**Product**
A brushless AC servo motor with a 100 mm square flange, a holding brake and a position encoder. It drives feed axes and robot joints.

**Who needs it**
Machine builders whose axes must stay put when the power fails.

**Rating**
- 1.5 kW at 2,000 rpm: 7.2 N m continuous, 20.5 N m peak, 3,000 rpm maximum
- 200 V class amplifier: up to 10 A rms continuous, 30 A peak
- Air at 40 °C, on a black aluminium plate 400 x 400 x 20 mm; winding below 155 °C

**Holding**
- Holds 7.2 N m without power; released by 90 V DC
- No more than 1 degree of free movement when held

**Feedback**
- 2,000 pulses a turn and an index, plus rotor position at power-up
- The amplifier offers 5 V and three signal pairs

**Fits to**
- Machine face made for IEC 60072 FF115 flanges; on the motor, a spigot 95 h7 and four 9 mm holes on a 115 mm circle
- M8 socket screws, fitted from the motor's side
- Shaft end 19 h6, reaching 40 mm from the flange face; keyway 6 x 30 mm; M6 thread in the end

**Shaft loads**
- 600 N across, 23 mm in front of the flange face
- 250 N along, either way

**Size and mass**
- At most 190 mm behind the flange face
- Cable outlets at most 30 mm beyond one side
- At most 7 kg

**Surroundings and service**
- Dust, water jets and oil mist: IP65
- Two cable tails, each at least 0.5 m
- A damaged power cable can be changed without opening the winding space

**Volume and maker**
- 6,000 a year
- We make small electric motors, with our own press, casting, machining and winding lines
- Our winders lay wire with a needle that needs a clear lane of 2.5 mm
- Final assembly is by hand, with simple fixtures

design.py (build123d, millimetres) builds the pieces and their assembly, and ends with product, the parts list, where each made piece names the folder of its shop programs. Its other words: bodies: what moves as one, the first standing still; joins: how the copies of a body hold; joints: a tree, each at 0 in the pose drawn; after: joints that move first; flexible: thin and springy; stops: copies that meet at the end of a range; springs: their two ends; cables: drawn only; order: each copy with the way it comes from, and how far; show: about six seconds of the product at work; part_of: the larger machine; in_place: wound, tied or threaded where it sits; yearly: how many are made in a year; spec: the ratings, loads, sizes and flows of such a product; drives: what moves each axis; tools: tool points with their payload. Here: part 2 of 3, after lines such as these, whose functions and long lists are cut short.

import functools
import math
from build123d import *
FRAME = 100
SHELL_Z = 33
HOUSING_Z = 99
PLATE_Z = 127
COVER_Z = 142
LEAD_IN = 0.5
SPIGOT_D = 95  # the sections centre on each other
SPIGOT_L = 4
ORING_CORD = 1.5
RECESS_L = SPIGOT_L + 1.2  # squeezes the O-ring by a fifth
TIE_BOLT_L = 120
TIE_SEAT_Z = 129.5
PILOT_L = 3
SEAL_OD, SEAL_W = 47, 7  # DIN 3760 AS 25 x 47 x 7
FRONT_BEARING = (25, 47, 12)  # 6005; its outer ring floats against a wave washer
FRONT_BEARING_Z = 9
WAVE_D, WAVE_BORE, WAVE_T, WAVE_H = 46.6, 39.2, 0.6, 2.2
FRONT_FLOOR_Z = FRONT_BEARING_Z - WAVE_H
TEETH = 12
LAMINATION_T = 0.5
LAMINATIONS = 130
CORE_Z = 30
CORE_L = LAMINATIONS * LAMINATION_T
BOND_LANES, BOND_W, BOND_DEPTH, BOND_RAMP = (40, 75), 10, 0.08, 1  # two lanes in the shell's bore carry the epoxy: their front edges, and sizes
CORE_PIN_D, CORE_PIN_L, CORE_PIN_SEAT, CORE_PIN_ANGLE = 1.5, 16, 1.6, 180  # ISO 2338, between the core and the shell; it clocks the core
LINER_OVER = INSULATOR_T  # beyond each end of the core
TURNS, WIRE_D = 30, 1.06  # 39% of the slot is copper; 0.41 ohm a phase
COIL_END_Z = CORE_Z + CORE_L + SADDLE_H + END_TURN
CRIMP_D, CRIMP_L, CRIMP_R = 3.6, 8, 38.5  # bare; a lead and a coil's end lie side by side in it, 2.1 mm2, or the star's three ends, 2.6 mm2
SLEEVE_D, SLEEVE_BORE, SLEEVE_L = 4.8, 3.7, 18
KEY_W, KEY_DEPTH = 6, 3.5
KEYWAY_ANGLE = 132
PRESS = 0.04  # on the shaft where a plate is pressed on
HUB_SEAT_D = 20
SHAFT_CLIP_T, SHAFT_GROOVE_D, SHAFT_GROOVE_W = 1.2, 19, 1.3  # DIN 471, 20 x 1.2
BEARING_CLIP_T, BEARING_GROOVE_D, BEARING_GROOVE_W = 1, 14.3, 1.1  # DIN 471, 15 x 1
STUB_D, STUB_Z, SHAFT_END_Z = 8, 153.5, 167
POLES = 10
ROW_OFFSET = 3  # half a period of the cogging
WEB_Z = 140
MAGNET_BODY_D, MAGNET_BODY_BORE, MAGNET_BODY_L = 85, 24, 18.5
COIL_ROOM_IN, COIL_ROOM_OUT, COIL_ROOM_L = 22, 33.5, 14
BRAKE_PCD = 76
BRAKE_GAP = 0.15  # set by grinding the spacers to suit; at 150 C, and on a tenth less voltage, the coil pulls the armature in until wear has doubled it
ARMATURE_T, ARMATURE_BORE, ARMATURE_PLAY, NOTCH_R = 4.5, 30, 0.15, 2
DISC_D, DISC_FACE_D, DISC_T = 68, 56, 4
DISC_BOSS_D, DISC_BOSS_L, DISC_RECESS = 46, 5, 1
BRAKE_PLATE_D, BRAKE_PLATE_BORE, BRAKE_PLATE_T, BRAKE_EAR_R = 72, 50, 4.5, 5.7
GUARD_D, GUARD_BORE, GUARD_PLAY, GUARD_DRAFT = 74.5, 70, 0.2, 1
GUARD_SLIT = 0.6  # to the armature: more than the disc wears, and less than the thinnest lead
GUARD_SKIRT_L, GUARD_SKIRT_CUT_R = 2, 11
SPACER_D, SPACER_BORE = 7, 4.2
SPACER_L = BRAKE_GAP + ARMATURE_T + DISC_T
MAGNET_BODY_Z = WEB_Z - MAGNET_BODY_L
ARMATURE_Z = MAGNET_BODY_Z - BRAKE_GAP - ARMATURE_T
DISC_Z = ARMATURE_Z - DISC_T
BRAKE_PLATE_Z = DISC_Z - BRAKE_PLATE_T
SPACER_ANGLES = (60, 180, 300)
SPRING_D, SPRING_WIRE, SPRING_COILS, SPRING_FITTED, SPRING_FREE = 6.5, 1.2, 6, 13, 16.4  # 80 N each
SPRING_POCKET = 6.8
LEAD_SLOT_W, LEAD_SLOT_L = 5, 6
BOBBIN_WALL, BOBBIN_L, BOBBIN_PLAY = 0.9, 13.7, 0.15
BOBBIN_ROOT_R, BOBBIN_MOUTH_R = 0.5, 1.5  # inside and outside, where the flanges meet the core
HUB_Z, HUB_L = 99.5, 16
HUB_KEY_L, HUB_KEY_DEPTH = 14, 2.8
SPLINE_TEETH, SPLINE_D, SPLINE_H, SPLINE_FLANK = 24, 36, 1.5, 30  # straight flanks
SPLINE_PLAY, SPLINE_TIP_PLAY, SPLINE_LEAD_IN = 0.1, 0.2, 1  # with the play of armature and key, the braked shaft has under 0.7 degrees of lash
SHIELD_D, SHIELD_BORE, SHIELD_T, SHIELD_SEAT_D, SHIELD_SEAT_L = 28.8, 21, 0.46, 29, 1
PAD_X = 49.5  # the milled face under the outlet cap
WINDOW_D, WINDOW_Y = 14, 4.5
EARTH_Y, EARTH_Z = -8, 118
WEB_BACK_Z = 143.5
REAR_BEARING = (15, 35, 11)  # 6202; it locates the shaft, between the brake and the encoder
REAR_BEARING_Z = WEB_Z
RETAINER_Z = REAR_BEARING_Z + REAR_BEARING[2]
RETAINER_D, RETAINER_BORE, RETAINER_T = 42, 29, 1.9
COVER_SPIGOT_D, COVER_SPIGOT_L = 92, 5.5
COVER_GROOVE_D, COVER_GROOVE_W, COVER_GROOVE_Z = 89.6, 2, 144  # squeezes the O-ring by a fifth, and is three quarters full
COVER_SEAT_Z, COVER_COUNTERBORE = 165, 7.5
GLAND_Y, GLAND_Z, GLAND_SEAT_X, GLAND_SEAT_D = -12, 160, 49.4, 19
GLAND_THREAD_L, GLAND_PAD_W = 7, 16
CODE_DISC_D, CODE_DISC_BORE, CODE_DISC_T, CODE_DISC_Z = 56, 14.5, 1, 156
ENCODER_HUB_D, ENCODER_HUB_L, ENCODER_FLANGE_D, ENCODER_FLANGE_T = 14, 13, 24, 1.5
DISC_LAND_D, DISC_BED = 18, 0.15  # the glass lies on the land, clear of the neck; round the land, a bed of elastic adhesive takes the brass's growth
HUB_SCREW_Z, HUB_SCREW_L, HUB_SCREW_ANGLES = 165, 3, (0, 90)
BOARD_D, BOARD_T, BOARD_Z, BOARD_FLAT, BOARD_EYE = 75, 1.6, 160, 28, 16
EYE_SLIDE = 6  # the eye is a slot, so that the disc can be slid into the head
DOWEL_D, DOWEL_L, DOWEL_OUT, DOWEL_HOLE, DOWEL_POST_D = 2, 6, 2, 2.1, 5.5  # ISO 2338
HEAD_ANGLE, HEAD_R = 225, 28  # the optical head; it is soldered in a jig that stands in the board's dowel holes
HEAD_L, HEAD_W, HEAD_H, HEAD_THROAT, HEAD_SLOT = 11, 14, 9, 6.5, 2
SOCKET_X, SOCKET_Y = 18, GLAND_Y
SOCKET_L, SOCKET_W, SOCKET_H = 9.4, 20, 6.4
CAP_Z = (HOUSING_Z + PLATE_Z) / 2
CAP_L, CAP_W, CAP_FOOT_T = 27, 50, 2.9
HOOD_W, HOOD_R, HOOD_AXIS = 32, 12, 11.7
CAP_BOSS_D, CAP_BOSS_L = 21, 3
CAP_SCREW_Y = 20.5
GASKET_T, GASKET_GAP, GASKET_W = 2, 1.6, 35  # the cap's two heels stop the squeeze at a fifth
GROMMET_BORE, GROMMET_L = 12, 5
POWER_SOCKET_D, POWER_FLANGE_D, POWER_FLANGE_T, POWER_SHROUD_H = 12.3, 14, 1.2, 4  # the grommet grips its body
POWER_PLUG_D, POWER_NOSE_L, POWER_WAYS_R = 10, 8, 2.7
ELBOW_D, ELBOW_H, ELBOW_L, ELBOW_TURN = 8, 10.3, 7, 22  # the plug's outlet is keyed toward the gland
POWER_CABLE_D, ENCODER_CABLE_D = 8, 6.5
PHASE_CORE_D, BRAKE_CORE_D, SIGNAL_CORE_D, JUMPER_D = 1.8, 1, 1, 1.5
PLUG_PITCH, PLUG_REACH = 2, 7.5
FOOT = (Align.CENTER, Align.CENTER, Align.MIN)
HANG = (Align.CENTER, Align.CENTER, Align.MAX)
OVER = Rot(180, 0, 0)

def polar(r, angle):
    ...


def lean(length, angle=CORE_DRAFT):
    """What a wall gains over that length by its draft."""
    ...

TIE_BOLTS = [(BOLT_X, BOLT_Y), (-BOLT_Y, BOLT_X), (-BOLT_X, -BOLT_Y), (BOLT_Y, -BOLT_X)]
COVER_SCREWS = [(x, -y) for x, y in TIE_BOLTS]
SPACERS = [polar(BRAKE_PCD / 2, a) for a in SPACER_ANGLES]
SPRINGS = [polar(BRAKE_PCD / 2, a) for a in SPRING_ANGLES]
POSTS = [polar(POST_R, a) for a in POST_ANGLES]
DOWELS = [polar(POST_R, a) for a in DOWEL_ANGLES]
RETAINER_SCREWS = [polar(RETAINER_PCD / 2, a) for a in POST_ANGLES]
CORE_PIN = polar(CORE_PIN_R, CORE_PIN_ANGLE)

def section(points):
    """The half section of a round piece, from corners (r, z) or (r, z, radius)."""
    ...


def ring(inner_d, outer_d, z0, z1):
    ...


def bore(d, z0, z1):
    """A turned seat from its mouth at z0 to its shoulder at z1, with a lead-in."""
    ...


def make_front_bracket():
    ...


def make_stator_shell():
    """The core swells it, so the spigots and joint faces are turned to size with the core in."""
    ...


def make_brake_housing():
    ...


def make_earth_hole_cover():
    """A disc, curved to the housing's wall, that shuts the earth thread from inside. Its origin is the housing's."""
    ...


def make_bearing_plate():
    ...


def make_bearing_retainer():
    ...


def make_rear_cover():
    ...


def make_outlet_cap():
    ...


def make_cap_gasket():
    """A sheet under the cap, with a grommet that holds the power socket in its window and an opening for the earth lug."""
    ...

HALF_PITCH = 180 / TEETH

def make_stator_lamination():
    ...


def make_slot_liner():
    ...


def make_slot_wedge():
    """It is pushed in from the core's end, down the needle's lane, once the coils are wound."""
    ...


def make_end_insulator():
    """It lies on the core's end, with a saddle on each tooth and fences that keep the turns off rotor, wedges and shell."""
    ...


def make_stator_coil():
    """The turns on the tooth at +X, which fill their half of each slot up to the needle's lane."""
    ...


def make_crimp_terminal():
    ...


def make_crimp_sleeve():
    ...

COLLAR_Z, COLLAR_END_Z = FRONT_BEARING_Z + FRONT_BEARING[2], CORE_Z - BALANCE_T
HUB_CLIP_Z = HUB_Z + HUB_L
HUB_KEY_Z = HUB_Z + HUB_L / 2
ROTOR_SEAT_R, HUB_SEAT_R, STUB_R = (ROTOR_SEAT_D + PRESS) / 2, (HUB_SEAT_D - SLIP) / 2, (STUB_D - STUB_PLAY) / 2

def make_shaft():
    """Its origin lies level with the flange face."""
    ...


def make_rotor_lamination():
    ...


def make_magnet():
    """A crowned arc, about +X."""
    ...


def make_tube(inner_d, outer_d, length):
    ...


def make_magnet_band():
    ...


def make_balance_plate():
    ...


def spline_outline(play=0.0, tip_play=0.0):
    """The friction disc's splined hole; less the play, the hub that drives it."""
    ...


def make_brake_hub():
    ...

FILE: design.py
def pressed_friction_disc(stock):
    """Only its outer ring rubs; that much is left on each face of the ring. Its boss reaches forward through the brake plate, and has a lead-in for the hub."""
    face_r, boss_r, bore_r = DISC_FACE_D / 2, DISC_BOSS_D / 2, (SPLINE_D - SPLINE_H) / 2
    front, web, back, top = -DISC_BOSS_L, 0.3, DISC_T - DISC_RECESS, DISC_T + stock
    with BuildPart() as disc:
        revolve(section([(bore_r + 2 * SPLINE_LEAD_IN, front), (boss_r - lean(web - front), front), (boss_r, web, 1), (face_r - web, web), (face_r + stock, -stock), (DISC_D / 2, -stock),
                         (DISC_D / 2 - lean(top + stock), top), (face_r + stock, top), (face_r - DISC_RECESS, back),
                         (bore_r - 0.4, back), (bore_r - 0.2, front + SPLINE_LEAD_IN)]), Axis.Z)
    return disc.part


def make_friction_disc():
    with BuildPart() as disc:
        add(pressed_friction_disc(0))
        extrude(spline_outline(), amount=DISC_BOSS_L + DISC_T, both=True, mode=Mode.SUBTRACT)
    return disc.part


def armature_outline(stock=0.0):
    """Three notches slide on the spacers, with that much left in them to mill; the coil's leads pass through a fourth."""
    with BuildSketch(mode=Mode.PRIVATE) as outline:
        Circle(MAGNET_BODY_D / 2)
        with PolarLocations(BRAKE_PCD / 2 + SPACER_D / 2, 3, SPACER_ANGLES[0]):
            SlotCenterToCenter(SPACER_D, SPACER_D + ARMATURE_PLAY - 2 * stock, mode=Mode.SUBTRACT)
        with Locations((BRAKE_PCD / 2 + SPACER_D / 2, 0)):
            SlotCenterToCenter(SPACER_D, SPACER_D, mode=Mode.SUBTRACT)
        fillet([v for v in outline.vertices() if math.hypot(v.X, v.Y) > MAGNET_BODY_D / 2 - 0.01], NOTCH_R)
        Circle(ARMATURE_BORE / 2, mode=Mode.SUBTRACT)
    return outline.sketch


def make_armature():
    with BuildPart() as armature:
        extrude(armature_outline(), amount=ARMATURE_T)
    return armature.part


def brake_plate_outline():
    with BuildSketch(mode=Mode.PRIVATE) as outline:
        Circle(BRAKE_PLATE_D / 2)
        with Locations(*SPACERS):
            Circle(BRAKE_EAR_R)
        fillet([v for v in outline.vertices() if abs(math.hypot(v.X, v.Y) - BRAKE_PLATE_D / 2) < 0.01 and abs(v.Y) > 0.01], 4)
        Circle(BRAKE_PLATE_BORE / 2, mode=Mode.SUBTRACT)
    return outline.sketch


COUNTERSINK_D = 9.1  # ISO 10642 M4


def make_brake_plate():
    with BuildPart() as plate:
        extrude(brake_plate_outline(), amount=BRAKE_PLATE_T)
        with Locations(*[Pos(x, y) * OVER for x, y in SPACERS]):
            CounterSinkHole(2.25, COUNTERSINK_D / 2, BRAKE_PLATE_T, 90)
    return plate.part


def make_brake_guard_ring():
    """It covers the gap round the friction disc, and keeps the leads off its rim. Three lobes reach round the spacers, and three skirts bear on the brake plate's rim."""
    height = DISC_T - GUARD_SLIT
    with BuildPart() as guard:
        with BuildSketch() as rim:
            Circle(GUARD_D / 2)
            with Locations(*SPACERS):
                Circle(BRAKE_EAR_R)
            fillet([v for v in rim.vertices() if abs(math.hypot(v.X, v.Y) - GUARD_D / 2) < 0.01 and abs(v.Y) > 0.01], 1)
        extrude(amount=height, taper=GUARD_DRAFT)
        with BuildSketch(Pos(0, 0, height) * OVER) as opening:
            Circle(GUARD_BORE / 2)
            with PolarLocations(BRAKE_PCD / 2 - SPACER_D / 2, 3, SPACER_ANGLES[0]):
                SlotCenterToCenter(SPACER_D, SPACER_D + 2 * GUARD_PLAY)
            fillet([v for v in opening.vertices() if abs(math.hypot(v.X, v.Y) - GUARD_BORE / 2) < 0.01 and abs(v.Y) > 0.01], 1)
        extrude(amount=height, taper=GUARD_DRAFT, mode=Mode.SUBTRACT)
        with BuildSketch() as skirts:
            Circle(GUARD_D / 2)
            Circle(BRAKE_PLATE_D / 2 + GUARD_PLAY, mode=Mode.SUBTRACT)
            with Locations(*SPACERS):
                Circle(GUARD_SKIRT_CUT_R, mode=Mode.SUBTRACT)
            fillet([v for v in skirts.vertices() if abs(v.Y) > 0.01], 0.3)
        extrude(amount=-GUARD_SKIRT_L)
    return guard.part


def make_brake_spacer():
    with BuildPart() as spacer:
        Cylinder(SPACER_D / 2, SPACER_L, align=FOOT)
        chamfer(spacer.edges().filter_by(GeomType.CIRCLE).sort_by(Axis.Z)[-1], 0.2)
        Hole(SPACER_BORE / 2)
    return spacer.part


MAGNET_BODY_R = (MAGNET_BODY_D - 0.05) / 2


def make_magnet_body():
    with BuildPart() as body:
        Cylinder(MAGNET_BODY_R, MAGNET_BODY_L, align=FOOT)
        chamfer(body.edges().filter_by(GeomType.CIRCLE), LEAD_IN)
        with Locations((0, 0, MAGNET_BODY_L)):
            CounterBoreHole(MAGNET_BODY_BORE / 2, SHIELD_SEAT_D / 2, SHIELD_SEAT_L)  # the dust shield's seat; the face round it bears on the bearing's outer ring only
        revolve(ring(2 * COIL_ROOM_IN, 2 * COIL_ROOM_OUT, 0, COIL_ROOM_L), Axis.Z, mode=Mode.SUBTRACT)
        with Locations(*SPRINGS):
            Cylinder(SPRING_POCKET / 2, SPRING_FITTED - BRAKE_GAP, align=FOOT, mode=Mode.SUBTRACT)
        with Locations(*SPACERS):
            Hole(2)  # M4, for the brake plate's screws in front and the bearing plate's behind
        with Locations(((COIL_ROOM_OUT + MAGNET_BODY_R) / 2, 0)):
            Box(15, LEAD_SLOT_W, LEAD_SLOT_L, align=FOOT, mode=Mode.SUBTRACT)
    return body.part


BOBBIN_IN, BOBBIN_OUT = COIL_ROOM_IN + BOBBIN_PLAY, COIL_ROOM_OUT - BOBBIN_PLAY
BOBBIN_CORE = BOBBIN_IN + BOBBIN_WALL + 0.15


def make_brake_bobbin():
    root = BOBBIN_WALL + 0.2
    with BuildPart() as bobbin:
        revolve(section([(BOBBIN_IN, 0, BOBBIN_MOUTH_R), (BOBBIN_OUT, 0), (BOBBIN_OUT, BOBBIN_WALL), (BOBBIN_CORE, root, BOBBIN_ROOT_R), (BOBBIN_CORE, BOBBIN_L - root, BOBBIN_ROOT_R),
                         (BOBBIN_OUT, BOBBIN_L - BOBBIN_WALL), (BOBBIN_OUT, BOBBIN_L), (BOBBIN_IN + lean(BOBBIN_L, 0.6), BOBBIN_L, BOBBIN_MOUTH_R)]), Axis.Z)
    return bobbin.part


def make_brake_coil():
    outer, length = BOBBIN_OUT - 0.2, BOBBIN_L - 2 * BOBBIN_WALL - 0.4
    with BuildPart() as coil:
        revolve(section([(BOBBIN_CORE, 0, BOBBIN_ROOT_R), (outer, 0), (outer, length), (BOBBIN_CORE, length, BOBBIN_ROOT_R)]), Axis.Z)
    return coil.part


def make_brake_spring():
    return make_tube(SPRING_D - 2 * SPRING_WIRE, SPRING_D, SPRING_FITTED)


def make_dust_shield():
    return make_tube(SHIELD_BORE, SHIELD_D, SHIELD_T)


# ======================================================================== encoder

DISC_SEAT = ENCODER_FLANGE_T + DISC_BED
ENCODER_HUB_Z = CODE_DISC_Z - DISC_SEAT
HUB_NECK = [(ENCODER_HUB_D / 2 - 0.3, ENCODER_HUB_L), (ENCODER_HUB_D / 2, ENCODER_HUB_L - 0.3), (ENCODER_HUB_D / 2, DISC_SEAT), (DISC_LAND_D / 2, DISC_SEAT), (DISC_LAND_D / 2 + 0.5, ENCODER_FLANGE_T),
            (ENCODER_FLANGE_D / 2, ENCODER_FLANGE_T), (ENCODER_FLANGE_D / 2, 0)]
HUB_SCREW_SEATS = [Rot(0, 0, a) * Pos(STUB_R + HUB_SCREW_L, 0, HUB_SCREW_Z - ENCODER_HUB_Z) * Rot(0, 90, 0) for a in HUB_SCREW_ANGLES]
EYE = polar(EYE_SLIDE, HEAD_ANGLE + 180)


def make_encoder_hub():
    """It slides and turns on the stub. Its neck stands above the board, where two set screws lock it once the disc's gap and the magnets' zero are set by the head's signals."""
    with BuildPart() as hub:
        revolve(section([*bore(STUB_D, 0, ENCODER_HUB_L), *HUB_NECK]), Axis.Z)
        with Locations(*HUB_SCREW_SEATS):
            Hole(1.5, ENCODER_HUB_D / 2 - 2)  # M3
    return hub.part


def make_code_disc():
    """It is centred by its tracks on the hub's bore while the adhesive is wet."""
    return make_tube(CODE_DISC_BORE, CODE_DISC_D, CODE_DISC_T)


def make_encoder_board():
    with BuildPart() as board:
        with BuildSketch():
            Circle(BOARD_D / 2)
            with Locations((BOARD_FLAT, 0)):
                Rectangle(BOARD_D, BOARD_D, align=(Align.MIN, Align.CENTER), mode=Mode.SUBTRACT)
            with Locations((EYE[0] / 2, EYE[1] / 2)):
                SlotCenterToCenter(EYE_SLIDE, BOARD_EYE, rotation=HEAD_ANGLE, mode=Mode.SUBTRACT)
            with Locations(*POSTS):
                Circle(1.6, mode=Mode.SUBTRACT)
            with Locations(*DOWELS):
                Circle(DOWEL_HOLE / 2, mode=Mode.SUBTRACT)
        extrude(amount=BOARD_T)
    return board.part


def make_optical_head():
    """It hangs under the board at z = 0: the receiver above the slot for the disc, the emitter below."""
    slot = CODE_DISC_Z + CODE_DISC_T / 2 - BOARD_Z
    with BuildPart() as head:
        Box(HEAD_L, HEAD_W, HEAD_H, align=HANG)
        chamfer(head.edges().filter_by(Axis.Z), 1)
        with Locations((-HEAD_L / 2, 0, slot)):
            Box(2 * HEAD_THROAT, HEAD_W, HEAD_SLOT, mode=Mode.SUBTRACT)
    return head.part


SOCKET_WALL, SOCKET_FLOOR = 0.7, -1.5
SOCKET_KEY = (SOCKET_FLOOR, SOCKET_W / 3, SOCKET_H - 2 * SOCKET_WALL)
FROM_FLOOR = (Align.MIN, Align.CENTER, Align.MIN)


def make_encoder_socket():
    """Molex DuraClik, eight ways, with its mouth toward +x and a rib that keys the plug."""
    with BuildPart() as socket:
        Box(SOCKET_L, SOCKET_W, SOCKET_H, align=FOOT)
        with Locations((SOCKET_FLOOR, 0, SOCKET_WALL)):
            Box(SOCKET_L, SOCKET_W - 3 * SOCKET_WALL, SOCKET_H - 2 * SOCKET_WALL, align=FROM_FLOOR, mode=Mode.SUBTRACT)
        with Locations(SOCKET_KEY):
            Box(SOCKET_L / 2 - SOCKET_FLOOR, 1, SOCKET_WALL, align=FROM_FLOOR)
    return socket.part


def make_encoder_plug():
    with BuildPart() as plug:
        with Locations((SOCKET_FLOOR, 0, SOCKET_WALL)):
            Box(PLUG_REACH - SOCKET_FLOOR, SOCKET_W - 3 * SOCKET_WALL + PRESS, SOCKET_H - 2 * SOCKET_WALL, align=FROM_FLOOR)
        with Locations(SOCKET_KEY):
            Box(SOCKET_L / 2 - SOCKET_FLOOR, 1, SOCKET_WALL, align=FROM_FLOOR, mode=Mode.SUBTRACT)
    return plug.part


# ======================================================================== standard parts


def make_bearing_ring(size, outer):
    d, big_d, width = size
    split = d + 0.32 * (big_d - d)
    with BuildPart() as race:
        revolve(ring(split + 0.2, big_d, 0, width) if outer else ring(d, split, 0, width), Axis.Z)
        chamfer(race.edges().filter_by(GeomType.CIRCLE).group_by(SortBy.RADIUS)[-1 if outer else 0], 0.6)
    return race.part


def make_shaft_seal():
    r, big_r, w = FRONT_BEARING[0] / 2, SEAL_OD / 2, SEAL_W
    with BuildPart() as seal:
        revolve(section([(big_r - 0.5, 0), (big_r, 0.7), (big_r, w - 0.7), (big_r - 0.5, w), (big_r - 2, w), (big_r - 2, 2), (r + 2.1, 2), (r + 1.8, 3), (r + 2.8, 4.2), (r + 2.5, w - 0.4), (r + 1.6, w - 0.4),
                         (r, 5), (r + 1.4, 2), (r + 1.4, 1.3), (r, 0.7), (r, 0.3), (r + 1.6, 0)]), Axis.Z)
    return seal.part


def make_circlip(groove_d, t, width, lug, eye, gap):
    inner = groove_d / 2
    with BuildPart() as clip:
        with BuildSketch():
            with Locations((0, 0.2 * width)):
                Circle(inner + 0.8 * width)
            Rectangle(gap + 2 * lug, inner + lug, align=(Align.CENTER, Align.MAX))
            Circle(inner + lug, mode=Mode.INTERSECT)
            Circle(inner, mode=Mode.SUBTRACT)
            Rectangle(gap, 2 * inner, align=(Align.CENTER, Align.MAX), mode=Mode.SUBTRACT)
            with Locations(*[(side * (gap + lug) / 2, -inner - 1.3) for side in (-1, 1)]):
                Circle(eye / 2, mode=Mode.SUBTRACT)
        extrude(amount=t)
    return clip.part


def make_wave_washer():
    wave = (WAVE_H - WAVE_T) / 2
    rims = [Edge.make_spline([(*polar(d / 2, a), wave + polar(wave, 3 * a)[0]) for a in range(0, 360, 10)], periodic=True) for d in (WAVE_BORE, WAVE_D)]
    with BuildPart() as washer:
        extrude(Face.make_surface_from_curves(*rims), amount=WAVE_T, dir=(0, 0, 1))
    return washer.part


def make_key():
    with BuildPart() as key:
        with BuildSketch():
            SlotOverall(HUB_KEY_L, KEY_W)
        extrude(amount=KEY_W)
        chamfer(key.edges().filter_by(Plane.XY), 0.3)
    return key.part


def make_oring(middle_d):
    with BuildPart() as oring:
        Torus(middle_d / 2, ORING_CORD / 2)
    return oring.part


def make_pin(d, length):
    with BuildPart() as pin:
        Cylinder(d / 2, length, align=FOOT)
        chamfer(pin.edges().filter_by(GeomType.CIRCLE), 0.2)
    return pin.part


WASHER_T = 0.9


def make_spring_washer():
    """DIN 127 B, M4, pressed flat."""
    with BuildPart() as washer:
        revolve(ring(4.6, 7.6, 0, WASHER_T), Axis.Z)
        with Locations(Location((3.8, 0, WASHER_T / 2), (30, 0, 0))):
            Box(3.8, 0.3, 4 * WASHER_T, mode=Mode.SUBTRACT)
    return washer.part


def make_socket_screw(d, length):
    head_d, key = {3: (5.5, 2.5), 4: (7, 3), 5: (8.5, 4)}[d]
    with BuildPart() as screw:
        revolve(section([(0, -length), (0.38 * d, -length), (d / 2, 0.12 * d - length), (d / 2, 0), (head_d / 2, 0), (head_d / 2, 0.9 * d), (0.45 * head_d, d), (0, d)]), Axis.Z)
        with BuildSketch(Plane.XY.offset(d)):
            RegularPolygon(key / 2, 6, major_radius=False)
        extrude(amount=-0.55 * d, mode=Mode.SUBTRACT)
    return screw.part


def make_countersunk_screw(length):
    with BuildPart() as screw:
        revolve(section([(0, -length), (1.6, -length), (2, 0.4 - length), (2, -2.48), (4.48, 0), (0, 0)]), Axis.Z)
        with BuildSketch():
            RegularPolygon(1.25, 6, major_radius=False)
        extrude(amount=-1.76, mode=Mode.SUBTRACT)
    return screw.part


def make_button_screw(length):
    """ISO 7380, M3."""
    with BuildPart() as screw:
        revolve(section([(0, -length), (1.15, -length), (1.5, 0.36 - length), (1.5, 0), (2.85, 0), (2.85, 0.25), (2.4, 1.1, 2), (1.15, 1.65), (0, 1.65)]), Axis.Z)
        with BuildSketch(Plane.XY.offset(1.65)):
            RegularPolygon(1, 6, major_radius=False)
        extrude(amount=-1.1, mode=Mode.SUBTRACT)
    return screw.part


def make_set_screw(length):
    """ISO 4026, M3."""
    with BuildPart() as screw:
        revolve(section([(0, -length), (1.15, -length), (1.5, 0.36 - length), (1.5, 0), (0, 0)]), Axis.Z)
        with BuildSketch():
            RegularPolygon(0.75, 6, major_radius=False)
        extrude(amount=-1.2, mode=Mode.SUBTRACT)
    return screw.part


def make_pan_screw(d, length):
    head_d, head_h = {3: (5.6, 2.4), 4: (8, 3.1)}[d]
    with BuildPart() as screw:
        revolve(section([(0, -length), (0.38 * d, -length), (d / 2, 0.12 * d - length), (d / 2, 0), (head_d / 2, 0), (head_d / 2, head_h, 0.55 * head_h), (0, head_h)]), Axis.Z)
        with Locations((0, 0, head_h)):
            for angle in (0, 90):
                Box(d, 0.2 * d, 0.55 * head_h, rotation=(0, 0, angle), align=HANG, mode=Mode.SUBTRACT)
    return screw.part


# thread: spanner size, height, top of the body's hexagon, neck, outside of the seal, thickest cable
GLANDS = {16: (19, 23, 5.5, 16.1, 13.2, 10), 12: (15, 21, 5, 12.4, 9.8, 7)}
GLAND_RING = 1


def hexagon(spanner, z, height):
    with BuildPart(mode=Mode.PRIVATE) as nut:
        with Locations((0, 0, z)):
            Cylinder(0.578 * spanner, height, align=FOOT)
        chamfer(nut.faces().sort_by(Axis.Z)[-1].edges(), 0.05 * spanner)
        with BuildSketch(Plane.XY.offset(z)):
            RegularPolygon(spanner / 2, 6, major_radius=False)
        extrude(amount=height, mode=Mode.INTERSECT)
    return nut.part


def make_gland_body(d):
    """The sealing ring under its hexagon lies on z = 0, and the cable leaves along +z."""
    spanner, height, hex_top, neck, seal, most = GLANDS[d]
    top, end = 0.66 * height, -GLAND_THREAD_L
    with BuildPart() as body:
        add(hexagon(spanner, GLAND_RING, hex_top - GLAND_RING))
        revolve(section([(0, end), (d / 2 - 0.7, end), (d / 2, end + 0.7), (d / 2, GLAND_RING + 0.5), (neck / 2, GLAND_RING + 0.5), (neck / 2, top), (0, top)]), Axis.Z)
        revolve(section([(0, end), (most / 2 + 0.4, end), (most / 2 + 0.4, hex_top), (seal / 2, hex_top), (seal / 2, top), (0, top)]), Axis.Z, mode=Mode.SUBTRACT)
    return body.part


def make_gland_seal(d):
    """The sleeve, before the nut has squeezed it onto the cable, and the sealing ring."""
    spanner, height, hex_top, _, seal, most = GLANDS[d]
    with BuildPart() as rubber:
        revolve(section([(most / 2, hex_top), (seal / 2 - 0.05, hex_top), (seal / 2 - 0.05, 0.7 * height), (most / 2 + 0.6, 0.93 * height), (most / 2, 0.93 * height)]), Axis.Z)
        revolve(ring(d + 0.2, spanner, 0, GLAND_RING), Axis.Z)
    return rubber.part


def make_gland_nut(d):
    spanner, height, hex_top, neck, seal, most = GLANDS[d]
    low, mouth = hex_top + 1, most / 2 + 0.7
    with BuildPart() as nut:
        add(hexagon(spanner, low, 0.64 * height - low))
        revolve(section([(0, low), (0.48 * spanner, low), (0.48 * spanner, height, 0.17 * spanner), (0, height)]), Axis.Z)
        revolve(section([(0, low), (neck / 2 + 0.05, low), (neck / 2 + 0.05, 0.67 * height), (seal / 2, 0.7 * height + 0.1), (mouth, 0.93 * height), (mouth, height), (0, height)]), Axis.Z, mode=Mode.SUBTRACT)
    return nut.part


POWER_SOCKET_L = GASKET_T + GROMMET_L
POWER_FLOOR = POWER_SHROUD_H - POWER_NOSE_L
POWER_KEY = (POWER_PLUG_D / 2, 0, POWER_FLOOR)


def make_power_socket():
    """Its flange lies on z = 0, and a rib keys the plug."""
    r, mouth = POWER_SOCKET_D / 2, POWER_PLUG_D / 2
    with BuildPart() as socket:
        revolve(section([(0, -POWER_SOCKET_L), (r - LEAD_IN, -POWER_SOCKET_L), (r, 2 * LEAD_IN - POWER_SOCKET_L), (r, 0), (POWER_FLANGE_D / 2, 0), (POWER_FLANGE_D / 2, POWER_FLANGE_T),
                         (r, POWER_FLANGE_T), (r, POWER_SHROUD_H), (mouth + 0.3, POWER_SHROUD_H), (mouth, POWER_SHROUD_H - 0.3), (mouth, POWER_FLOOR), (0, POWER_FLOOR)]), Axis.Z)
        with Locations(POWER_KEY):
            Box(1.4, 1.5, POWER_NOSE_L - 1, align=FOOT)
    return socket.part


def make_power_plug():
    """An elbow, whose cores leave toward -x."""
    with BuildPart() as plug:
        with Locations((0, 0, POWER_FLOOR)):
            Cylinder((POWER_PLUG_D + PRESS) / 2, ELBOW_H + ELBOW_D / 2 + 0.5 - POWER_FLOOR, align=FOOT)
        fillet(plug.faces().sort_by(Axis.Z)[-1].edges(), ELBOW_D / 2 - 0.3)
        with Locations((0, 0, ELBOW_H)):
            Cylinder(ELBOW_D / 2, ELBOW_L, rotation=(0, -90, 0), align=FOOT)
        with Locations(POWER_KEY):
            Box(1.5, 1.6, POWER_NOSE_L, align=FOOT, mode=Mode.SUBTRACT)
    return plug.part


LUG_T, LUG_REACH, LUG_H = 0.8, 6.5, 6


def make_earth_lug():
    """A ring terminal whose barrel is bent up."""
    with BuildPart() as lug:
        with BuildSketch():
            Circle(4)
            Rectangle(LUG_REACH, 3.4, align=(Align.MAX, Align.CENTER))
            Circle(2.15, mode=Mode.SUBTRACT)
        extrude(amount=LUG_T)
        with Locations((-LUG_REACH, 0)):
            Cylinder(1.8, LUG_H, align=FOOT)
    return lug.part


# ======================================================================== places

MOTOR = Location(Plane((0, 0, FRAME / 2), x_dir=(0, 1, 0), z_dir=(1, 0, 0)))  # it lies on a flat side, its outlets to +y
OUTWARD = Location(Plane((0, 0, 0), x_dir=(0, 0, 1), z_dir=(1, 0, 0)))  # z toward the outlets, x along the shaft
CAP_X = PAD_X + GASKET_GAP
POWER_GLAND_Z = CAP_Z - CAP_L / 2 - CAP_BOSS_L
GASKET_X = PAD_X - (GASKET_T - GASKET_GAP) / 2
POWER_SOCKET_X = GASKET_X + GASKET_T
CRIMP_Z = COIL_END_Z + SLEEVE_D / 2
CRIMP_ANGLES = {"U": 330, "V": 210, "W": 270, "star": 120}  # clear of the brake plate's ears


def fixed(z, x=0, y=0, turn=0):
    return MOTOR * Pos(x, y, z) * Rot(0, 0, turn)


def turning(z, x=0, turn=0):
    return MOTOR * Rot(0, 0, KEYWAY_ANGLE + turn) * Pos(x, 0, z)


def point(x, y, z):
    """From the motor's frame to the product's."""
    return [z, x, y + FRAME / 2]


if __name__ == "__main__":
    stator_lamination, rotor_lamination = make_stator_lamination(), make_rotor_lamination()
    liner, wedge, insulator, coil = make_slot_liner(), make_slot_wedge(), make_end_insulator(), make_stator_coil()
    crimp, sleeve = make_crimp_terminal(), make_crimp_sleeve()
    magnet, balance_plate, oring = make_magnet(), make_balance_plate(), make_oring(SPIGOT_D - ORING_CORD)
    spring, spacer, dowel = make_brake_spring(), make_brake_spacer(), make_pin(DOWEL_D, DOWEL_L)
    tie_bolt, cover_screw, cap_screw, mount_screw = make_socket_screw(5, TIE_BOLT_L), make_socket_screw(4, 30), make_socket_screw(3, 10), make_socket_screw(4, 10)
    brake_screw, retainer_screw, encoder_screw, hub_screw = make_countersunk_screw(20), make_button_screw(8), make_pan_screw(3, 8), make_set_screw(HUB_SCREW_L)
    power_seat = fixed(CAP_Z, POWER_SOCKET_X, WINDOW_Y) * OUTWARD * Rot(0, 0, -ELBOW_TURN)
    encoder_entry, power_entry = fixed(GLAND_Z, GLAND_SEAT_X, GLAND_Y) * OUTWARD, fixed(POWER_GLAND_Z, CAP_X + HOOD_AXIS, turn=90) * OVER
    row, squeeze = LAMINATIONS // 2, (RECESS_L - SPIGOT_L) / 2
    assembly = Compound(children=[
        fixed(0) * make_front_bracket(),  # Front bracket-1
        fixed(SHELL_Z) * make_stator_shell(),  # Stator shell-1
        fixed(HOUSING_Z) * make_brake_housing(),  # Brake housing-1
        fixed(HOUSING_Z) * make_earth_hole_cover(),  # Earth hole cover-1
        fixed(PLATE_Z) * make_bearing_plate(),  # Bearing plate-1
        fixed(COVER_Z) * make_rear_cover(),  # Rear cover-1
        fixed(COVER_GROOVE_Z + COVER_GROOVE_W / 2) * make_oring((COVER_SPIGOT_D + COVER_GROOVE_D) / 2),  # Cover O-ring-1
        *[fixed(z) * oring for z in (SHELL_Z - SPIGOT_L - squeeze, HOUSING_Z + SPIGOT_L + squeeze, PLATE_Z - SPIGOT_L - squeeze)],  # O-ring
        *[fixed(TIE_SEAT_Z, x, y) * tie_bolt for x, y in TIE_BOLTS],  # Tie bolt
        *[fixed(COVER_SEAT_Z, x, y) * cover_screw for x, y in COVER_SCREWS],  # Cover screw
        fixed(-PILOT_L) * make_shaft_seal(),  # Shaft seal-1
        fixed(FRONT_BEARING_Z) * make_bearing_ring(FRONT_BEARING, True),  # Front bearing outer ring-1
        fixed(FRONT_BEARING_Z) * make_bearing_ring(FRONT_BEARING, False),  # Front bearing inner ring-1
        fixed(FRONT_FLOOR_Z) * make_wave_washer(),  # Wave washer-1
        fixed(REAR_BEARING_Z) * make_bearing_ring(REAR_BEARING, True),  # Rear bearing outer ring-1
        fixed(REAR_BEARING_Z) * make_bearing_ring(REAR_BEARING, False),  # Rear bearing inner ring-1
        fixed(RETAINER_Z) * make_bearing_retainer(),  # Bearing retainer-1
        *[fixed(RETAINER_Z + RETAINER_T, x, y) * retainer_screw for x, y in RETAINER_SCREWS],  # Retainer screw
        fixed(WEB_Z - SHIELD_SEAT_L) * make_dust_shield(),  # Dust shield-1
        *[fixed(CORE_Z + k * LAMINATION_T) * stator_lamination for k in range(LAMINATIONS)],  # Stator lamination
        fixed(CORE_Z + CORE_L - CORE_PIN_L, *CORE_PIN) * make_pin(CORE_PIN_D, CORE_PIN_L),  # Core pin-1
        *[fixed(CORE_Z - LINER_OVER, turn=(2 * k + 1) * HALF_PITCH) * liner for k in range(TEETH)],  # Slot liner
        *[fixed(CORE_Z - LINER_OVER, turn=(2 * k + 1) * HALF_PITCH) * wedge for k in range(TEETH)],  # Slot wedge
        *[place * insulator for place in (fixed(CORE_Z) * OVER, fixed(CORE_Z + CORE_L))],  # End insulator
        *[fixed(CORE_Z, turn=2 * k * HALF_PITCH) * coil for k in range(TEETH)],  # Stator coil
        *[fixed(CRIMP_Z, *polar(CRIMP_R, a), a) * crimp for a in CRIMP_ANGLES.values()],  # Crimp terminal
        *[fixed(CRIMP_Z, *polar(CRIMP_R, a), a) * sleeve for a in CRIMP_ANGLES.values()],  # Crimp sleeve
        turning(0) * make_shaft(),  # Shaft-1
        turning(HUB_CLIP_Z) * make_circlip(SHAFT_GROOVE_D, SHAFT_CLIP_T, width=2.6, lug=4, eye=2, gap=3.6),  # Shaft circlip-1
        turning(RETAINER_Z) * make_circlip(BEARING_GROOVE_D, BEARING_CLIP_T, width=2.2, lug=3.6, eye=1.7, gap=3.3),  # Bearing circlip-1
        *[turning(z) * balance_plate for z in (COLLAR_END_Z, CORE_Z + CORE_L)],  # Balance plate
        *[turning(CORE_Z + k * LAMINATION_T) * rotor_lamination for k in range(row)],  # Rotor lamination
        *[turning(CORE_Z + (k + 1) * LAMINATION_T) * OVER * rotor_lamination for k in range(row, LAMINATIONS)],  # Rotor lamination
        *[turning(CORE_Z + n * CORE_L / 2 + 0.05, turn=(k + 0.5) * 360 / POLES + (0.5 - n) * ROW_OFFSET) * magnet for n in (0, 1) for k in range(POLES)],  # Magnet
        turning(CORE_Z) * make_magnet_band(),  # Magnet band-1
        turning(HUB_KEY_Z, HUB_SEAT_D / 2 - KEY_DEPTH) * OUTWARD * make_key(),  # Hub key-1
        turning(HUB_Z) * make_brake_hub(),  # Brake hub-1
        turning(DISC_Z) * make_friction_disc(),  # Friction disc-1
        fixed(BRAKE_PLATE_Z) * make_brake_plate(),  # Brake plate-1
        fixed(DISC_Z) * make_brake_guard_ring(),  # Brake guard ring-1
        fixed(ARMATURE_Z) * make_armature(),  # Armature-1
        fixed(MAGNET_BODY_Z) * make_magnet_body(),  # Magnet body-1
        fixed(MAGNET_BODY_Z + COIL_ROOM_L - BOBBIN_L) * make_brake_bobbin(),  # Brake bobbin-1
        fixed(MAGNET_BODY_Z + COIL_ROOM_L - BOBBIN_L + BOBBIN_WALL + 0.2) * make_brake_coil(),  # Brake coil-1
        *[fixed(MAGNET_BODY_Z - BRAKE_GAP, x, y) * spring for x, y in SPRINGS],  # Brake spring
        *[fixed(DISC_Z, x, y) * spacer for x, y in SPACERS],  # Brake spacer
        *[fixed(BRAKE_PLATE_Z + COUNTERSINK_D / 2 - 4.48, x, y) * OVER * brake_screw for x, y in SPACERS],  # Brake screw

        *[fixed(WEB_BACK_Z, x, y) * mount_screw for x, y in SPACERS],  # Brake mounting screw
        turning(ENCODER_HUB_Z) * make_encoder_hub(),  # Encoder hub-1
        turning(CODE_DISC_Z) * make_code_disc(),  # Code disc-1
        *[turning(ENCODER_HUB_Z) * seat * hub_screw for seat in HUB_SCREW_SEATS],  # Hub screw
        *[fixed(BOARD_Z + DOWEL_OUT - DOWEL_L, x, y) * dowel for x, y in DOWELS],  # Board dowel
        fixed(BOARD_Z) * make_encoder_board(),  # Encoder board-1
        *[fixed(BOARD_Z + BOARD_T, x, y) * encoder_screw for x, y in POSTS],  # Encoder screw
        fixed(BOARD_Z, *polar(HEAD_R, HEAD_ANGLE), HEAD_ANGLE) * make_optical_head(),  # Optical head-1
        fixed(BOARD_Z + BOARD_T, SOCKET_X, SOCKET_Y) * make_encoder_socket(),  # Encoder socket-1
        fixed(BOARD_Z + BOARD_T, SOCKET_X, SOCKET_Y) * make_encoder_plug(),  # Encoder plug-1
        encoder_entry * make_gland_body(12),  # Encoder gland body-1
        encoder_entry * make_gland_seal(12),  # Encoder gland seal-1
        encoder_entry * make_gland_nut(12),  # Encoder gland nut-1
        fixed(CAP_Z, GASKET_X) * OUTWARD * make_cap_gasket(),  # Cap gasket-1
        power_seat * make_power_socket(),  # Power socket-1
        power_seat * make_power_plug(),  # Power plug-1
        fixed(CAP_Z, CAP_X) * OUTWARD * make_outlet_cap(),  # Outlet cap-1
        *[fixed(CAP_Z, CAP_X + CAP_FOOT_T, y) * OUTWARD * cap_screw for y in (-CAP_SCREW_Y, CAP_SCREW_Y)],  # Cap screw
        power_entry * make_gland_body(16),  # Power gland body-1
        power_entry * make_gland_seal(16),  # Power gland seal-1
        power_entry * make_gland_nut(16),  # Power gland nut-1
        fixed(EARTH_Z, PAD_X, EARTH_Y) * OUTWARD * make_earth_lug(),  # Earth lug-1
        fixed(EARTH_Z, PAD_X + LUG_T, EARTH_Y) * OUTWARD * make_spring_washer(),  # Earth washer-1
        fixed(EARTH_Z, PAD_X + LUG_T + WASHER_T, EARTH_Y) * OUTWARD * make_pan_screw(4, 6),  # Earth screw-1
    ])


# ======================================================================== product


def copies(name, count, first=1):
    return [f"{name}-{k}" for k in range(first, first + count)]


def made(name, material, finish, **more):
    return {name: {"folder": name.lower().replace(" ", "_"), "material": material, "finish": finish, **more}}


def put(names, way, travel):
    return {"put": [names] if isinstance(names, str) else names, "from": way, "travel": travel}


def gland(name, d, cables, grams):
    """It is screwed into a tapped wall, so its locknut is left out."""
    unit = {"bought": f"cable gland M{d} x 1.5, cable {cables} mm, heat-stabilised nylon, to 120 C, IP68", "material": "PA6", "finish": "black plastic"}
    thread = {"male": True, "d": d, "pitch": 1.5, "from": [0, 0, GLAND_RING], "to": [0, 0, -GLAND_THREAD_L]}
    return {f"{name} body": {**unit, "grams": grams[0], "threads": [thread]},
            f"{name} seal": {**unit, "material": "rubber", "finish": "black rubber", "grams": grams[1]},
            f"{name} nut": {**unit, "grams": grams[2]}}


def gland_parts(name):
    return [f"{name} {part}-1" for part in ("body", "seal", "nut")]


REAR, FRONT, FAR = [1, 0, 0], [-1, 0, 0], [0, 1, 0]
PAINT = "#1f2124 paint"
STATOR_STACK, ROTOR_STACK = copies("Stator lamination", LAMINATIONS), copies("Rotor lamination", LAMINATIONS)
COILS, LINERS, WEDGES, MAGNETS = copies("Stator coil", TEETH), copies("Slot liner", TEETH), copies("Slot wedge", TEETH), copies("Magnet", 2 * POLES)


def over_lane(k, margin):
    """Whether that stator lamination lies over a lane of epoxy, that far from its edges."""
    return any(z + margin <= CORE_Z + k * LAMINATION_T < z + BOND_W - margin for z in BOND_LANES)


def steered(d, finish, steps):
    """It passes each point on the heading given with it."""
    return {"d": d, "finish": finish, "through": [["frame", [round(v, 2) for v in Vector(*p)], [round(v, 3) for v in Vector(*h).normalized()]] for p, h in steps]}


def cable(d, finish, points, first=None, last=None):
    """It passes each point on the heading between its neighbours."""
    points = [Vector(*p) for p in points]
    legs = [b - a for a, b in zip(points, points[1:])]
    between = [a.normalized() * b.length + b.normalized() * a.length for a, b in zip(legs, legs[1:])]
    return steered(d, finish, zip(points, [first or legs[0], *between, last or legs[-1]]))


def round_point(r, angle, z):
    return point(*polar(r, angle), z)


def tangent(angle, way=1):
    return [0, *polar(way, angle + 90)]


def running(r, angle, z, way=1):
    """A step of a lead that runs round the axis."""
    return round_point(r, angle, z), tangent(angle, way)


POWER_ENTRY = point(CAP_X + HOOD_AXIS, 0, POWER_GLAND_Z - 2)
POWER_WAY = [POWER_ENTRY, point(CAP_X + HOOD_AXIS, 0, POWER_GLAND_Z - GLANDS[16][1]), (49, 64, 48), (19, 64, 44.5), (-3.5, 54.5, 49.5), (-17.5, 31, 57.5), (-24, 9, 63.5), (-24.5, -14, 67),
             (-17.5, -36, 67.5), (-5, -52.5, 64), (15, -60.5, 58), (47, -62, 42), (81.5, -66, 28), (103, -73, 31.5), (124, -77, 42.5), (145, -75, 54), (167, -63.5, 56.5), (181, -43, 50), (188, -22.5, 43.5),
             (196, 25.5, 24), (194, 68.5, 8.5), (181, 100, 5.5), (155.5, 119.5, 6), (133, 125, 5.5), (113, 127.5, 5)]
POWER_END = (110.5, 127.5, 5)
ENCODER_ENTRY = point(GLAND_SEAT_X - GLAND_THREAD_L, GLAND_Y, GLAND_Z)
ENCODER_WAY = [ENCODER_ENTRY, point(GLAND_SEAT_X + GLANDS[12][1], GLAND_Y, GLAND_Z), (154, 92, 31.5), (135, 103.5, 21), (89, 95, 25.5), (51.5, 82.5, 39), (17.5, 69.5, 50), (-1, 58, 56.5), (-9.5, 26.5, 72.5),
               (-8.5, 3.5, 74), (-11, -20, 73), (-10, -39.5, 73.5), (0.5, -56, 74), (22.5, -65, 72), (55.5, -63.5, 56.5), (92, -62, 42), (117.5, -66, 43.5), (142.5, -67, 47.5), (163, -61, 49.5),
               (186.5, -32.5, 30.5), (191.5, -8.5, 22.5), (187, 20, 13), (173.5, 56.5, 6.5), (163, 90, 7.5)]
BARE_TIP = 4.5

# Power cores. name: diameter, colour, place in the jacket's section, way of the free end
POWER_CORES = {
    "U": (PHASE_CORE_D, "#c8502a plastic", (-1.2, 1.2), [(106, 126.5, 5.5), (101, 125.5, 4)]),
    "V": (PHASE_CORE_D, "white plastic", (1.2, -1.2), [(104, 128.5, 3), (94, 126, 2.5)]),
    "W": (PHASE_CORE_D, "black plastic", (-1.2, -1.2), [(104, 125, 2.5), (96, 121.5, 1.5)]),
    "earth": (PHASE_CORE_D, "#4f9a4a plastic", (1.2, 1.2), [(105.5, 128, 7.5), (95, 123, 17), (88, 125, 17.5), (85.5, 132.5, 9), (90.5, 134, 2), (98.5, 129.5, 1)]),
    "brake 1": (BRAKE_CORE_D, "yellow plastic", (-2.8, 0), [(105, 123.5, 4.5), (99, 120, 3)]),
    "brake 2": (BRAKE_CORE_D, "yellow plastic", (0, -2.8), [(105, 126, 1), (100, 125, 0.6)]),
}
# Encoder cores, in the order of the plug's ways. name: colour, place in the jacket's section, way of the free end
ENCODER_CORES = {
    "A": ("#3f9fdc plastic", (-1.2, 1.8), [(161, 100, 12.5), (163, 110.5, 20), (167.5, 118, 26), (174, 123, 30.5)]),
    "not A": ("#6b3226 plastic", (0.4, 2), [(163, 100, 13), (165, 110, 20), (170, 118, 26), (175.5, 124, 30.5)]),
    "B": ("#4f9a6a plastic", (-2, 0.4), [(159, 100, 10.5), (159.5, 110, 15)]),
    "not B": ("purple plastic", (0, 0.5), [(160.5, 98, 9.5), (159, 105, 11)]),
    "not Z": ("yellow plastic", (-1.2, -1.2), [(159, 97, 6), (156, 103, 5)]),
    "Z": ("white plastic", (0.3, -1.8), [(161.5, 98, 5), (160, 105, 3.5)]),
    "0 V": ("black plastic", (1.8, -0.6), [(163.5, 98, 7), (163, 105, 7.5)]),
    "5 V": ("#d8553a plastic", (1.8, 1), [(164.5, 100, 12), (166.5, 111, 19), (171, 118.5, 25), (177.5, 123.5, 29.5)]),
}

# ---- Leads inside
# Each lead has a loop of slack outside the brake's guard ring, so that it can be led out of the window while the housing is open, and the socket can be drawn out later.
# From their crimps to their loops, the phase leads are bonded to the rear insulator's outer fence with epoxy.
LOOP_ANGLE, LOOP_LOW_Z, LOOP_HIGH_Z, BYPASS_R = 38, 104.5, 115.4, 43.1
PHASE_LEADS = {"U": (38.7, 72, LOOP_LOW_Z), "W": (40.9, -72, LOOP_LOW_Z), "V": (BYPASS_R, 0, LOOP_LOW_Z + 2)}  # name: radius of its loop, its way on the socket's circle, its level past the other crimps
BRAKE_LEADS = {"brake 1": (38, -144, 125), "brake 2": (39.5, 144, 126.5)}  # name: radius of its loop, its way on the socket's circle, where it leaves the coil
CORE_PLACES = {"U": (-1.7, -0.2), "V": (0, 1.7), "W": (1.7, -0.2), "brake 1": (-1.9, 1.9), "brake 2": (1.9, 1.9)}  # in the jacket's section, and in the plug's outlet
EARTH_PLACE, EARTH_CREST = (0, -2.2), (point(61.5, -5.3, 106.8), (-0.85, 0.15, 0.45))
# Each phase is two pairs of neighbouring coils, half a turn apart, in series from its terminal to the star point. The coils of a pair are wound in opposite senses.
# Seen from the rotor, and from the terminal on, the coils of U and V run clockwise, anticlockwise, anticlockwise, clockwise; those of W run the other way.
JUMPER_LANES = {"U": 31, "V": 32.6, "W": 34.2}
PHASE_TEETH = (30, 0, -150, -180)  # from the phase's crimp
STAR_LEADS = {"U": (CRIMP_R, -1, 0), "V": (36, 1, -0.8), "W": (39.5, 1, 0.8)}  # name: its lane, its way round, its place across the crimp
LANE_Z = COIL_END_Z + 1.4
SLEEVING = "#e6dcc0 plastic"


def out_of_crimp(name, end, out):
    """From one end (1 or -1) of a crimp to the mouth of its sleeve."""
    angle = CRIMP_ANGLES[name]
    middle, along = Vector(*round_point(CRIMP_R + out, angle, CRIMP_Z)), Vector(*tangent(angle, end))
    return [(middle + along * length / 2, along) for length in (CRIMP_L, SLEEVE_L)]


def tail(name):
    """From the crimp to the start of the phase's first coil."""
    return steered(WIRE_D, "copper", [*out_of_crimp(name, 1, -1), running(CRIMP_R - 2.5, CRIMP_ANGLES[name] + PHASE_TEETH[0], COIL_END_Z + WIRE_D / 2)])


def jumper(r, start, end):
    """From one coil to the next of its phase, in a sleeve."""
    on_coil = COIL_END_Z + JUMPER_D / 2
    return steered(JUMPER_D, SLEEVING, [running(r, start - 3, on_coil, -1), *[running(r, a, LANE_Z, -1) for a in range(start - 15, end, -30)], running(r, end + 3, on_coil, -1)])


def star_lead(name):
    """From the star's crimp back to the phase's last coil, in a sleeve."""
    (r, way, out), star = STAR_LEADS[name], CRIMP_ANGLES["star"]
    last = CRIMP_ANGLES[name] + PHASE_TEETH[-1]
    lane = [running(r, a, LANE_Z, -way) for a in range(star - 40 * way, last, -30 * way)]
    return steered(JUMPER_D, SLEEVING, [*out_of_crimp("star", -way, out), *lane, running(r, last, COIL_END_Z + JUMPER_D / 2, -way)])


def loop(r, side, z0, z1):
    """Half a turn at that side (1 or -1) of the window, from one level to the other."""
    angle, crown = side * LOOP_ANGLE, side * (LOOP_ANGLE + math.degrees(abs(z1 - z0) / 2 / r))
    return [running(r, angle, z0, side), (round_point(r, crown, (z0 + z1) / 2), [z1 - z0, 0, 0]), running(r, angle, z1, -side)]


def into_socket(way, side, d):
    """A quarter turn from that side into the back of the power socket."""
    (dy, dz), x, bend = polar(POWER_WAYS_R, way), POWER_SOCKET_X - POWER_SOCKET_L, 3 * d
    return [(point(x - bend, WINDOW_Y + dy + side * bend, CAP_Z + dz), [0, 0, -side]), (point(x, WINDOW_Y + dy, CAP_Z + dz), FAR)]


def phase_lead(name):
    r, way, level = PHASE_LEADS[name]
    bypass = [running(BYPASS_R, a, level) for a in range(CRIMP_ANGLES[name] + 40, 350, 30)]
    return steered(*POWER_CORES[name][:2], [*out_of_crimp(name, 1, 0.6), *bypass, running(r, 10, level), *loop(r, 1, LOOP_LOW_Z, LOOP_HIGH_Z), *into_socket(way, 1, PHASE_CORE_D)])


def brake_lead(name):
    """Out of the magnet body's slot and through the armature's notch."""
    (r, way, z), bend = BRAKE_LEADS[name], 3 * BRAKE_CORE_D
    low = LOOP_HIGH_Z - 2 * bend
    start = [(point(BOBBIN_OUT - 0.2, 0, z), FAR), (point(r, 0, z - r + BOBBIN_OUT), FRONT), (point(r, 0, LOOP_HIGH_Z + bend), FRONT), running(r, -math.degrees(bend / r), LOOP_HIGH_Z, -1)]
    return steered(*POWER_CORES[name][:2], [*start, *loop(r, -1, LOOP_HIGH_Z, low), running(r, -20, low), *into_socket(way, -1, BRAKE_CORE_D)])


def shifted(place, dx, dy, dz):
    return place[0] + dx, place[1] + dy, place[2] + dz


def core_end(name):
    """A core of the power cable, from the plug's outlet into the jacket."""
    (c, s), (dx, dy) = polar(1, ELBOW_TURN), CORE_PLACES[name]
    outlet = point(POWER_SOCKET_X + ELBOW_H + dx, WINDOW_Y - ELBOW_L * s + dy * c, CAP_Z - ELBOW_L * c - dy * s)
    return cable(*POWER_CORES[name][:2], [outlet, shifted(POWER_ENTRY, 0, dx, dy)], (-c, 0, -s), FRONT)


def tip(d, way):
    """The stripped end of a core."""
    end = Vector(*way[-1])
    return cable(0.6 * d, "tin", [way[-1], list(end + (end - Vector(*way[-2])).normalized() * BARE_TIP)])


CABLES = [
    cable(POWER_CABLE_D, "black rubber", POWER_WAY, FRONT, FRONT),
    cable(POWER_CABLE_D - 1, "white plastic", [POWER_WAY[-1], POWER_END]),
    cable(ENCODER_CABLE_D, "black rubber", ENCODER_WAY, FAR),
    *[cable(d, colour, [shifted(POWER_END, 0, y, z), *way], FRONT) for d, colour, (y, z), way in POWER_CORES.values()],
    *[cable(SIGNAL_CORE_D, colour, [shifted(ENCODER_WAY[-1], x, 0, z), *way], (-0.3, 1, 0.1)) for colour, (x, z), way in ENCODER_CORES.values()],
    *[tip(SIGNAL_CORE_D, way) for _, _, way in ENCODER_CORES.values()],
    *[core_end(name) for name in CORE_PLACES],
    steered(*POWER_CORES["earth"][:2], [(point(PAD_X + LUG_H, EARTH_Y, EARTH_Z - LUG_REACH), FAR), EARTH_CREST, (shifted(POWER_ENTRY, 0, *EARTH_PLACE), FRONT)]),
    *[phase_lead(name) for name in PHASE_LEADS],
    *[brake_lead(name) for name in BRAKE_LEADS],
    *[cable(SIGNAL_CORE_D, colour, [point(SOCKET_X + PLUG_REACH, SOCKET_Y + (k - 3.5) * PLUG_PITCH, BOARD_Z + BOARD_T + SOCKET_H / 2), shifted(ENCODER_ENTRY, (-1) ** k * 0.8, 0, (k - 3.5) * 0.6)], FAR, FAR)
      for k, (colour, _, _) in enumerate(ENCODER_CORES.values())],
    *[tail(name) for name in JUMPER_LANES],
    *[jumper(r, CRIMP_ANGLES[name] + start, CRIMP_ANGLES[name] + end) for name, r in JUMPER_LANES.items() for start, end in zip(PHASE_TEETH, PHASE_TEETH[1:])],
    *[star_lead(name) for name in STAR_LEADS],
]

product = {
    "name": "AC servo motor, 100 mm flange, 1.5 kW, with holding brake and encoder",
    "yearly": 6000,
    "pieces": {
        **made("Front bracket", "aluminium A380", PAINT, inside="aluminium"),  # the whole mounting face is masked and stays bare
        **made("Stator shell", "aluminium 6063-T6", PAINT),
        **made("Brake housing", "aluminium A380", PAINT),
        **made("Earth hole cover", "galvanised steel DX51D", "zinc steel"),
        **made("Bearing plate", "aluminium A380", PAINT),
        **made("Bearing retainer", "galvanised steel DX51D", "zinc steel"),
        **made("Rear cover", "aluminium A380", PAINT),
        **made("Outlet cap", "PBT-GF30 V0", "black plastic"),
        **made("Cap gasket", "rubber FKM", "black rubber"),
        **made("Stator lamination", "electrical steel M400-50A", "grey steel"),
        **made("Slot liner", "PET", "white plastic"),  # a class F laminate of polyester film and aramid paper
        **made("Slot wedge", "PPSU", "#c98a2e plastic"),
        **made("End insulator", "PPS-GF40", "#e6dcc0 plastic"),
        **made("Shaft", "steel C45", "bright steel"),
        **made("Rotor lamination", "electrical steel M400-50A", "grey steel"),
        **made("Balance plate", "brass C260", "brass"),
        **made("Brake hub", "sintered steel", "grey steel"),
        **made("Friction disc", "bakelite", "#4a3a2a plastic"),  # a filled phenolic friction compound
        **made("Brake plate", "mild steel S235", "bright steel"),
        **made("Brake guard ring", "PPS-GF40", "black plastic"),
        **made("Armature", "mild steel S235", "bright steel"),
        **made("Magnet body", "mild steel S235", "zinc steel"),
        **made("Brake bobbin", "PPS-GF40", "black plastic"),
        **made("Brake spring", "spring steel", "bright steel"),
        **made("Brake spacer", "free-cutting steel 11SMnPb30", "bright steel"),
        **made("Dust shield", "galvanised steel DX51D", "zinc steel"),
        **made("Encoder hub", "brass C360", "brass"),
        **made("Encoder board", "FR4", "green"),
        "Stator coil": {"bought": f"enamelled copper wire {WIRE_D} mm, class H, {TURNS} turns, 200 V 8.6 A", "material": "copper", "finish": "copper", "grams": 41},
        "Crimp terminal": {"bought": "bare serrated parallel splice for enamelled and stranded wire, 1.5 to 3.5 mm2 in all, 600 V 27 A", "material": "brass C260", "finish": "tin", "grams": 0.5},
        "Crimp sleeve": {"bought": "silicone-coated glass sleeving 4 mm, class H, 18 long", "material": "silicone", "finish": SLEEVING, "grams": 0.2},
        "Power socket": {"bought": "motor power socket, 12 mm round, keyed, 5 crimp ways 0.2 to 1.5 mm2, 250 V 12 A, 30 A peak, to 125 C", "material": "PBT-GF30 V0", "finish": "black plastic", "grams": 2},
        "Power plug": {"bought": "motor power plug, 12 mm round, angled, keyed, 5 crimp ways 0.2 to 1.5 mm2, 250 V 12 A, 30 A peak, to 125 C", "material": "PBT-GF30 V0", "finish": "black plastic", "grams": 2.5},
        "Magnet": {"bought": "sintered NdFeB arc magnet N45UH, 15 x 3.7 x 32.4, nickel plated", "material": "steel", "finish": "nickel", "grams": 12.7},
        "Magnet band": {"bought": "resin-bonded glass banding tape 0.3 mm, class H", "material": "glass", "finish": "#d8cf9a plastic", "grams": 6},
        "Brake coil": {"bought": "enamelled copper wire 0.17 mm, 3000 turns, brake coil 90 V 20 W", "material": "copper", "finish": "copper", "grams": 110},  # 403 ohm
        "Code disc": {"bought": "glass code disc 56 x 14.5 x 1, 2000 lines with index and 10-pole tracks", "material": "glass", "finish": "clear", "grams": 5.7},
        "Optical head": {"bought": "slotted optical encoder sensor, channels A B Z U V W, 5 V 40 mA, to 125 C", "material": "PBT-GF30", "finish": "black plastic", "grams": 1.8},
        "Encoder socket": {"bought": "Molex DuraClik board socket 502352-0800, 8 ways, 125 V 3 A, to 125 C", "material": "PA6-GF30", "finish": "#e6dcc0 plastic", "grams": 1},
        "Encoder plug": {"bought": "Molex DuraClik plug, 8 ways, 125 V 3 A, to 125 C", "material": "PBT-GF30", "finish": "white plastic", "grams": 0.9},
        "Earth lug": {"bought": "crimp ring terminal M4, bent 90 degrees, 0.5-1.5 mm2", "material": "copper", "finish": "tin", "grams": 0.7},
        "Earth washer": {"bought": "spring lock washer M4, DIN 127 B, 4.1 x 7.6 x 0.9", "material": "zinc steel", "finish": "zinc steel", "grams": 0.19},
        **gland("Power gland", 16, "4.5 to 10", (3.3, 1, 2.1)),
        **gland("Encoder gland", 12, "3.5 to 7", (2, 0.6, 1.3)),
        "Shaft seal": {"bought": "rotary shaft seal 25 x 47 x 7, type AS, fkm", "material": "rubber FKM", "finish": "black rubber", "grams": 15},
        # both bearings are sealed on both sides, and greased for 150 C
        "Front bearing outer ring": {"bought": "BEARING 6005"},
        "Front bearing inner ring": {"bought": "BEARING 6005"},
        "Rear bearing outer ring": {"bought": "BEARING 6202"},
        "Rear bearing inner ring": {"bought": "BEARING 6202"},
        "Bearing circlip": {"bought": "shaft circlip DIN 471 15 x 1, groove 14.3 x 1.1", "material": "spring steel", "finish": "blackened spring steel", "grams": 0.72},
        "Shaft circlip": {"bought": "shaft circlip DIN 471 20 x 1.2, groove 19 x 1.3", "material": "spring steel", "finish": "blackened spring steel", "grams": 1.3},
        "Wave washer": {"bought": "wave spring washer for a 47 bore, 46.6 x 39.2 x 0.6, 3.9 high when free, 90 N", "material": "spring steel", "finish": "bright steel", "grams": 2.35, "flexible": True},
        "Hub key": {"bought": "parallel key DIN6885 A 6 x 6 x 14, steel C45", "material": "steel C45", "finish": "bright steel", "grams": 3.6},
        "O-ring": {"bought": "ORING 92x1.5", "material": "rubber FKM"},
        "Cover O-ring": {"bought": "ORING 89x1.5", "material": "rubber FKM"},
        "Core pin": {"bought": f"ISO2338 {CORE_PIN_D}x{CORE_PIN_L}"},
        "Board dowel": {"bought": f"ISO2338 {DOWEL_D}x{DOWEL_L}"},
        "Tie bolt": {"bought": f"ISO4762 M5x{TIE_BOLT_L}"},
        "Cover screw": {"bought": "ISO4762 M4x30"},
        "Cap screw": {"bought": "ISO4762 M3x10"},
        "Brake mounting screw": {"bought": "ISO4762 M4x10"},
        "Brake screw": {"bought": "ISO10642 M4x20"},
        "Retainer screw": {"bought": "ISO7380 M3x8"},
        "Hub screw": {"bought": f"ISO4026 M3x{HUB_SCREW_L}"},
        "Encoder screw": {"bought": "ISO7045 M3x8"},
        "Earth screw": {"bought": "ISO7045 M4x6"},
    },
    "bodies": {
        "frame": ["Front bracket-1"],
        # the friction disc also slides on its hub, by half the brake's gap
        "rotor": ["Shaft-1", "Front bearing inner ring-1", "Rear bearing inner ring-1", "Shaft circlip-1", "Bearing circlip-1", *copies("Balance plate", 2), *ROTOR_STACK, *MAGNETS, "Magnet band-1",
                  "Hub key-1", "Brake hub-1", "Friction disc-1", "Encoder hub-1", "Code disc-1", *copies("Hub screw", 2)],
        "armature": ["Armature-1"],
    },
    "joins": [
        *[[a, b, "glue"] for stack in (STATOR_STACK, ROTOR_STACK) for a, b in zip(stack, stack[1:])],  # bonding varnish, baked
        *[[lamination, "Stator shell-1", "press"] for k, lamination in enumerate(STATOR_STACK) if not over_lane(k, 0)],  # the shell is shrunk on
        *[[lamination, "Stator shell-1", "glue"] for k, lamination in enumerate(STATOR_STACK) if over_lane(k, BOND_RAMP)],  # epoxy for 180 C
        ["Core pin-1", "Stator shell-1", "glue"],
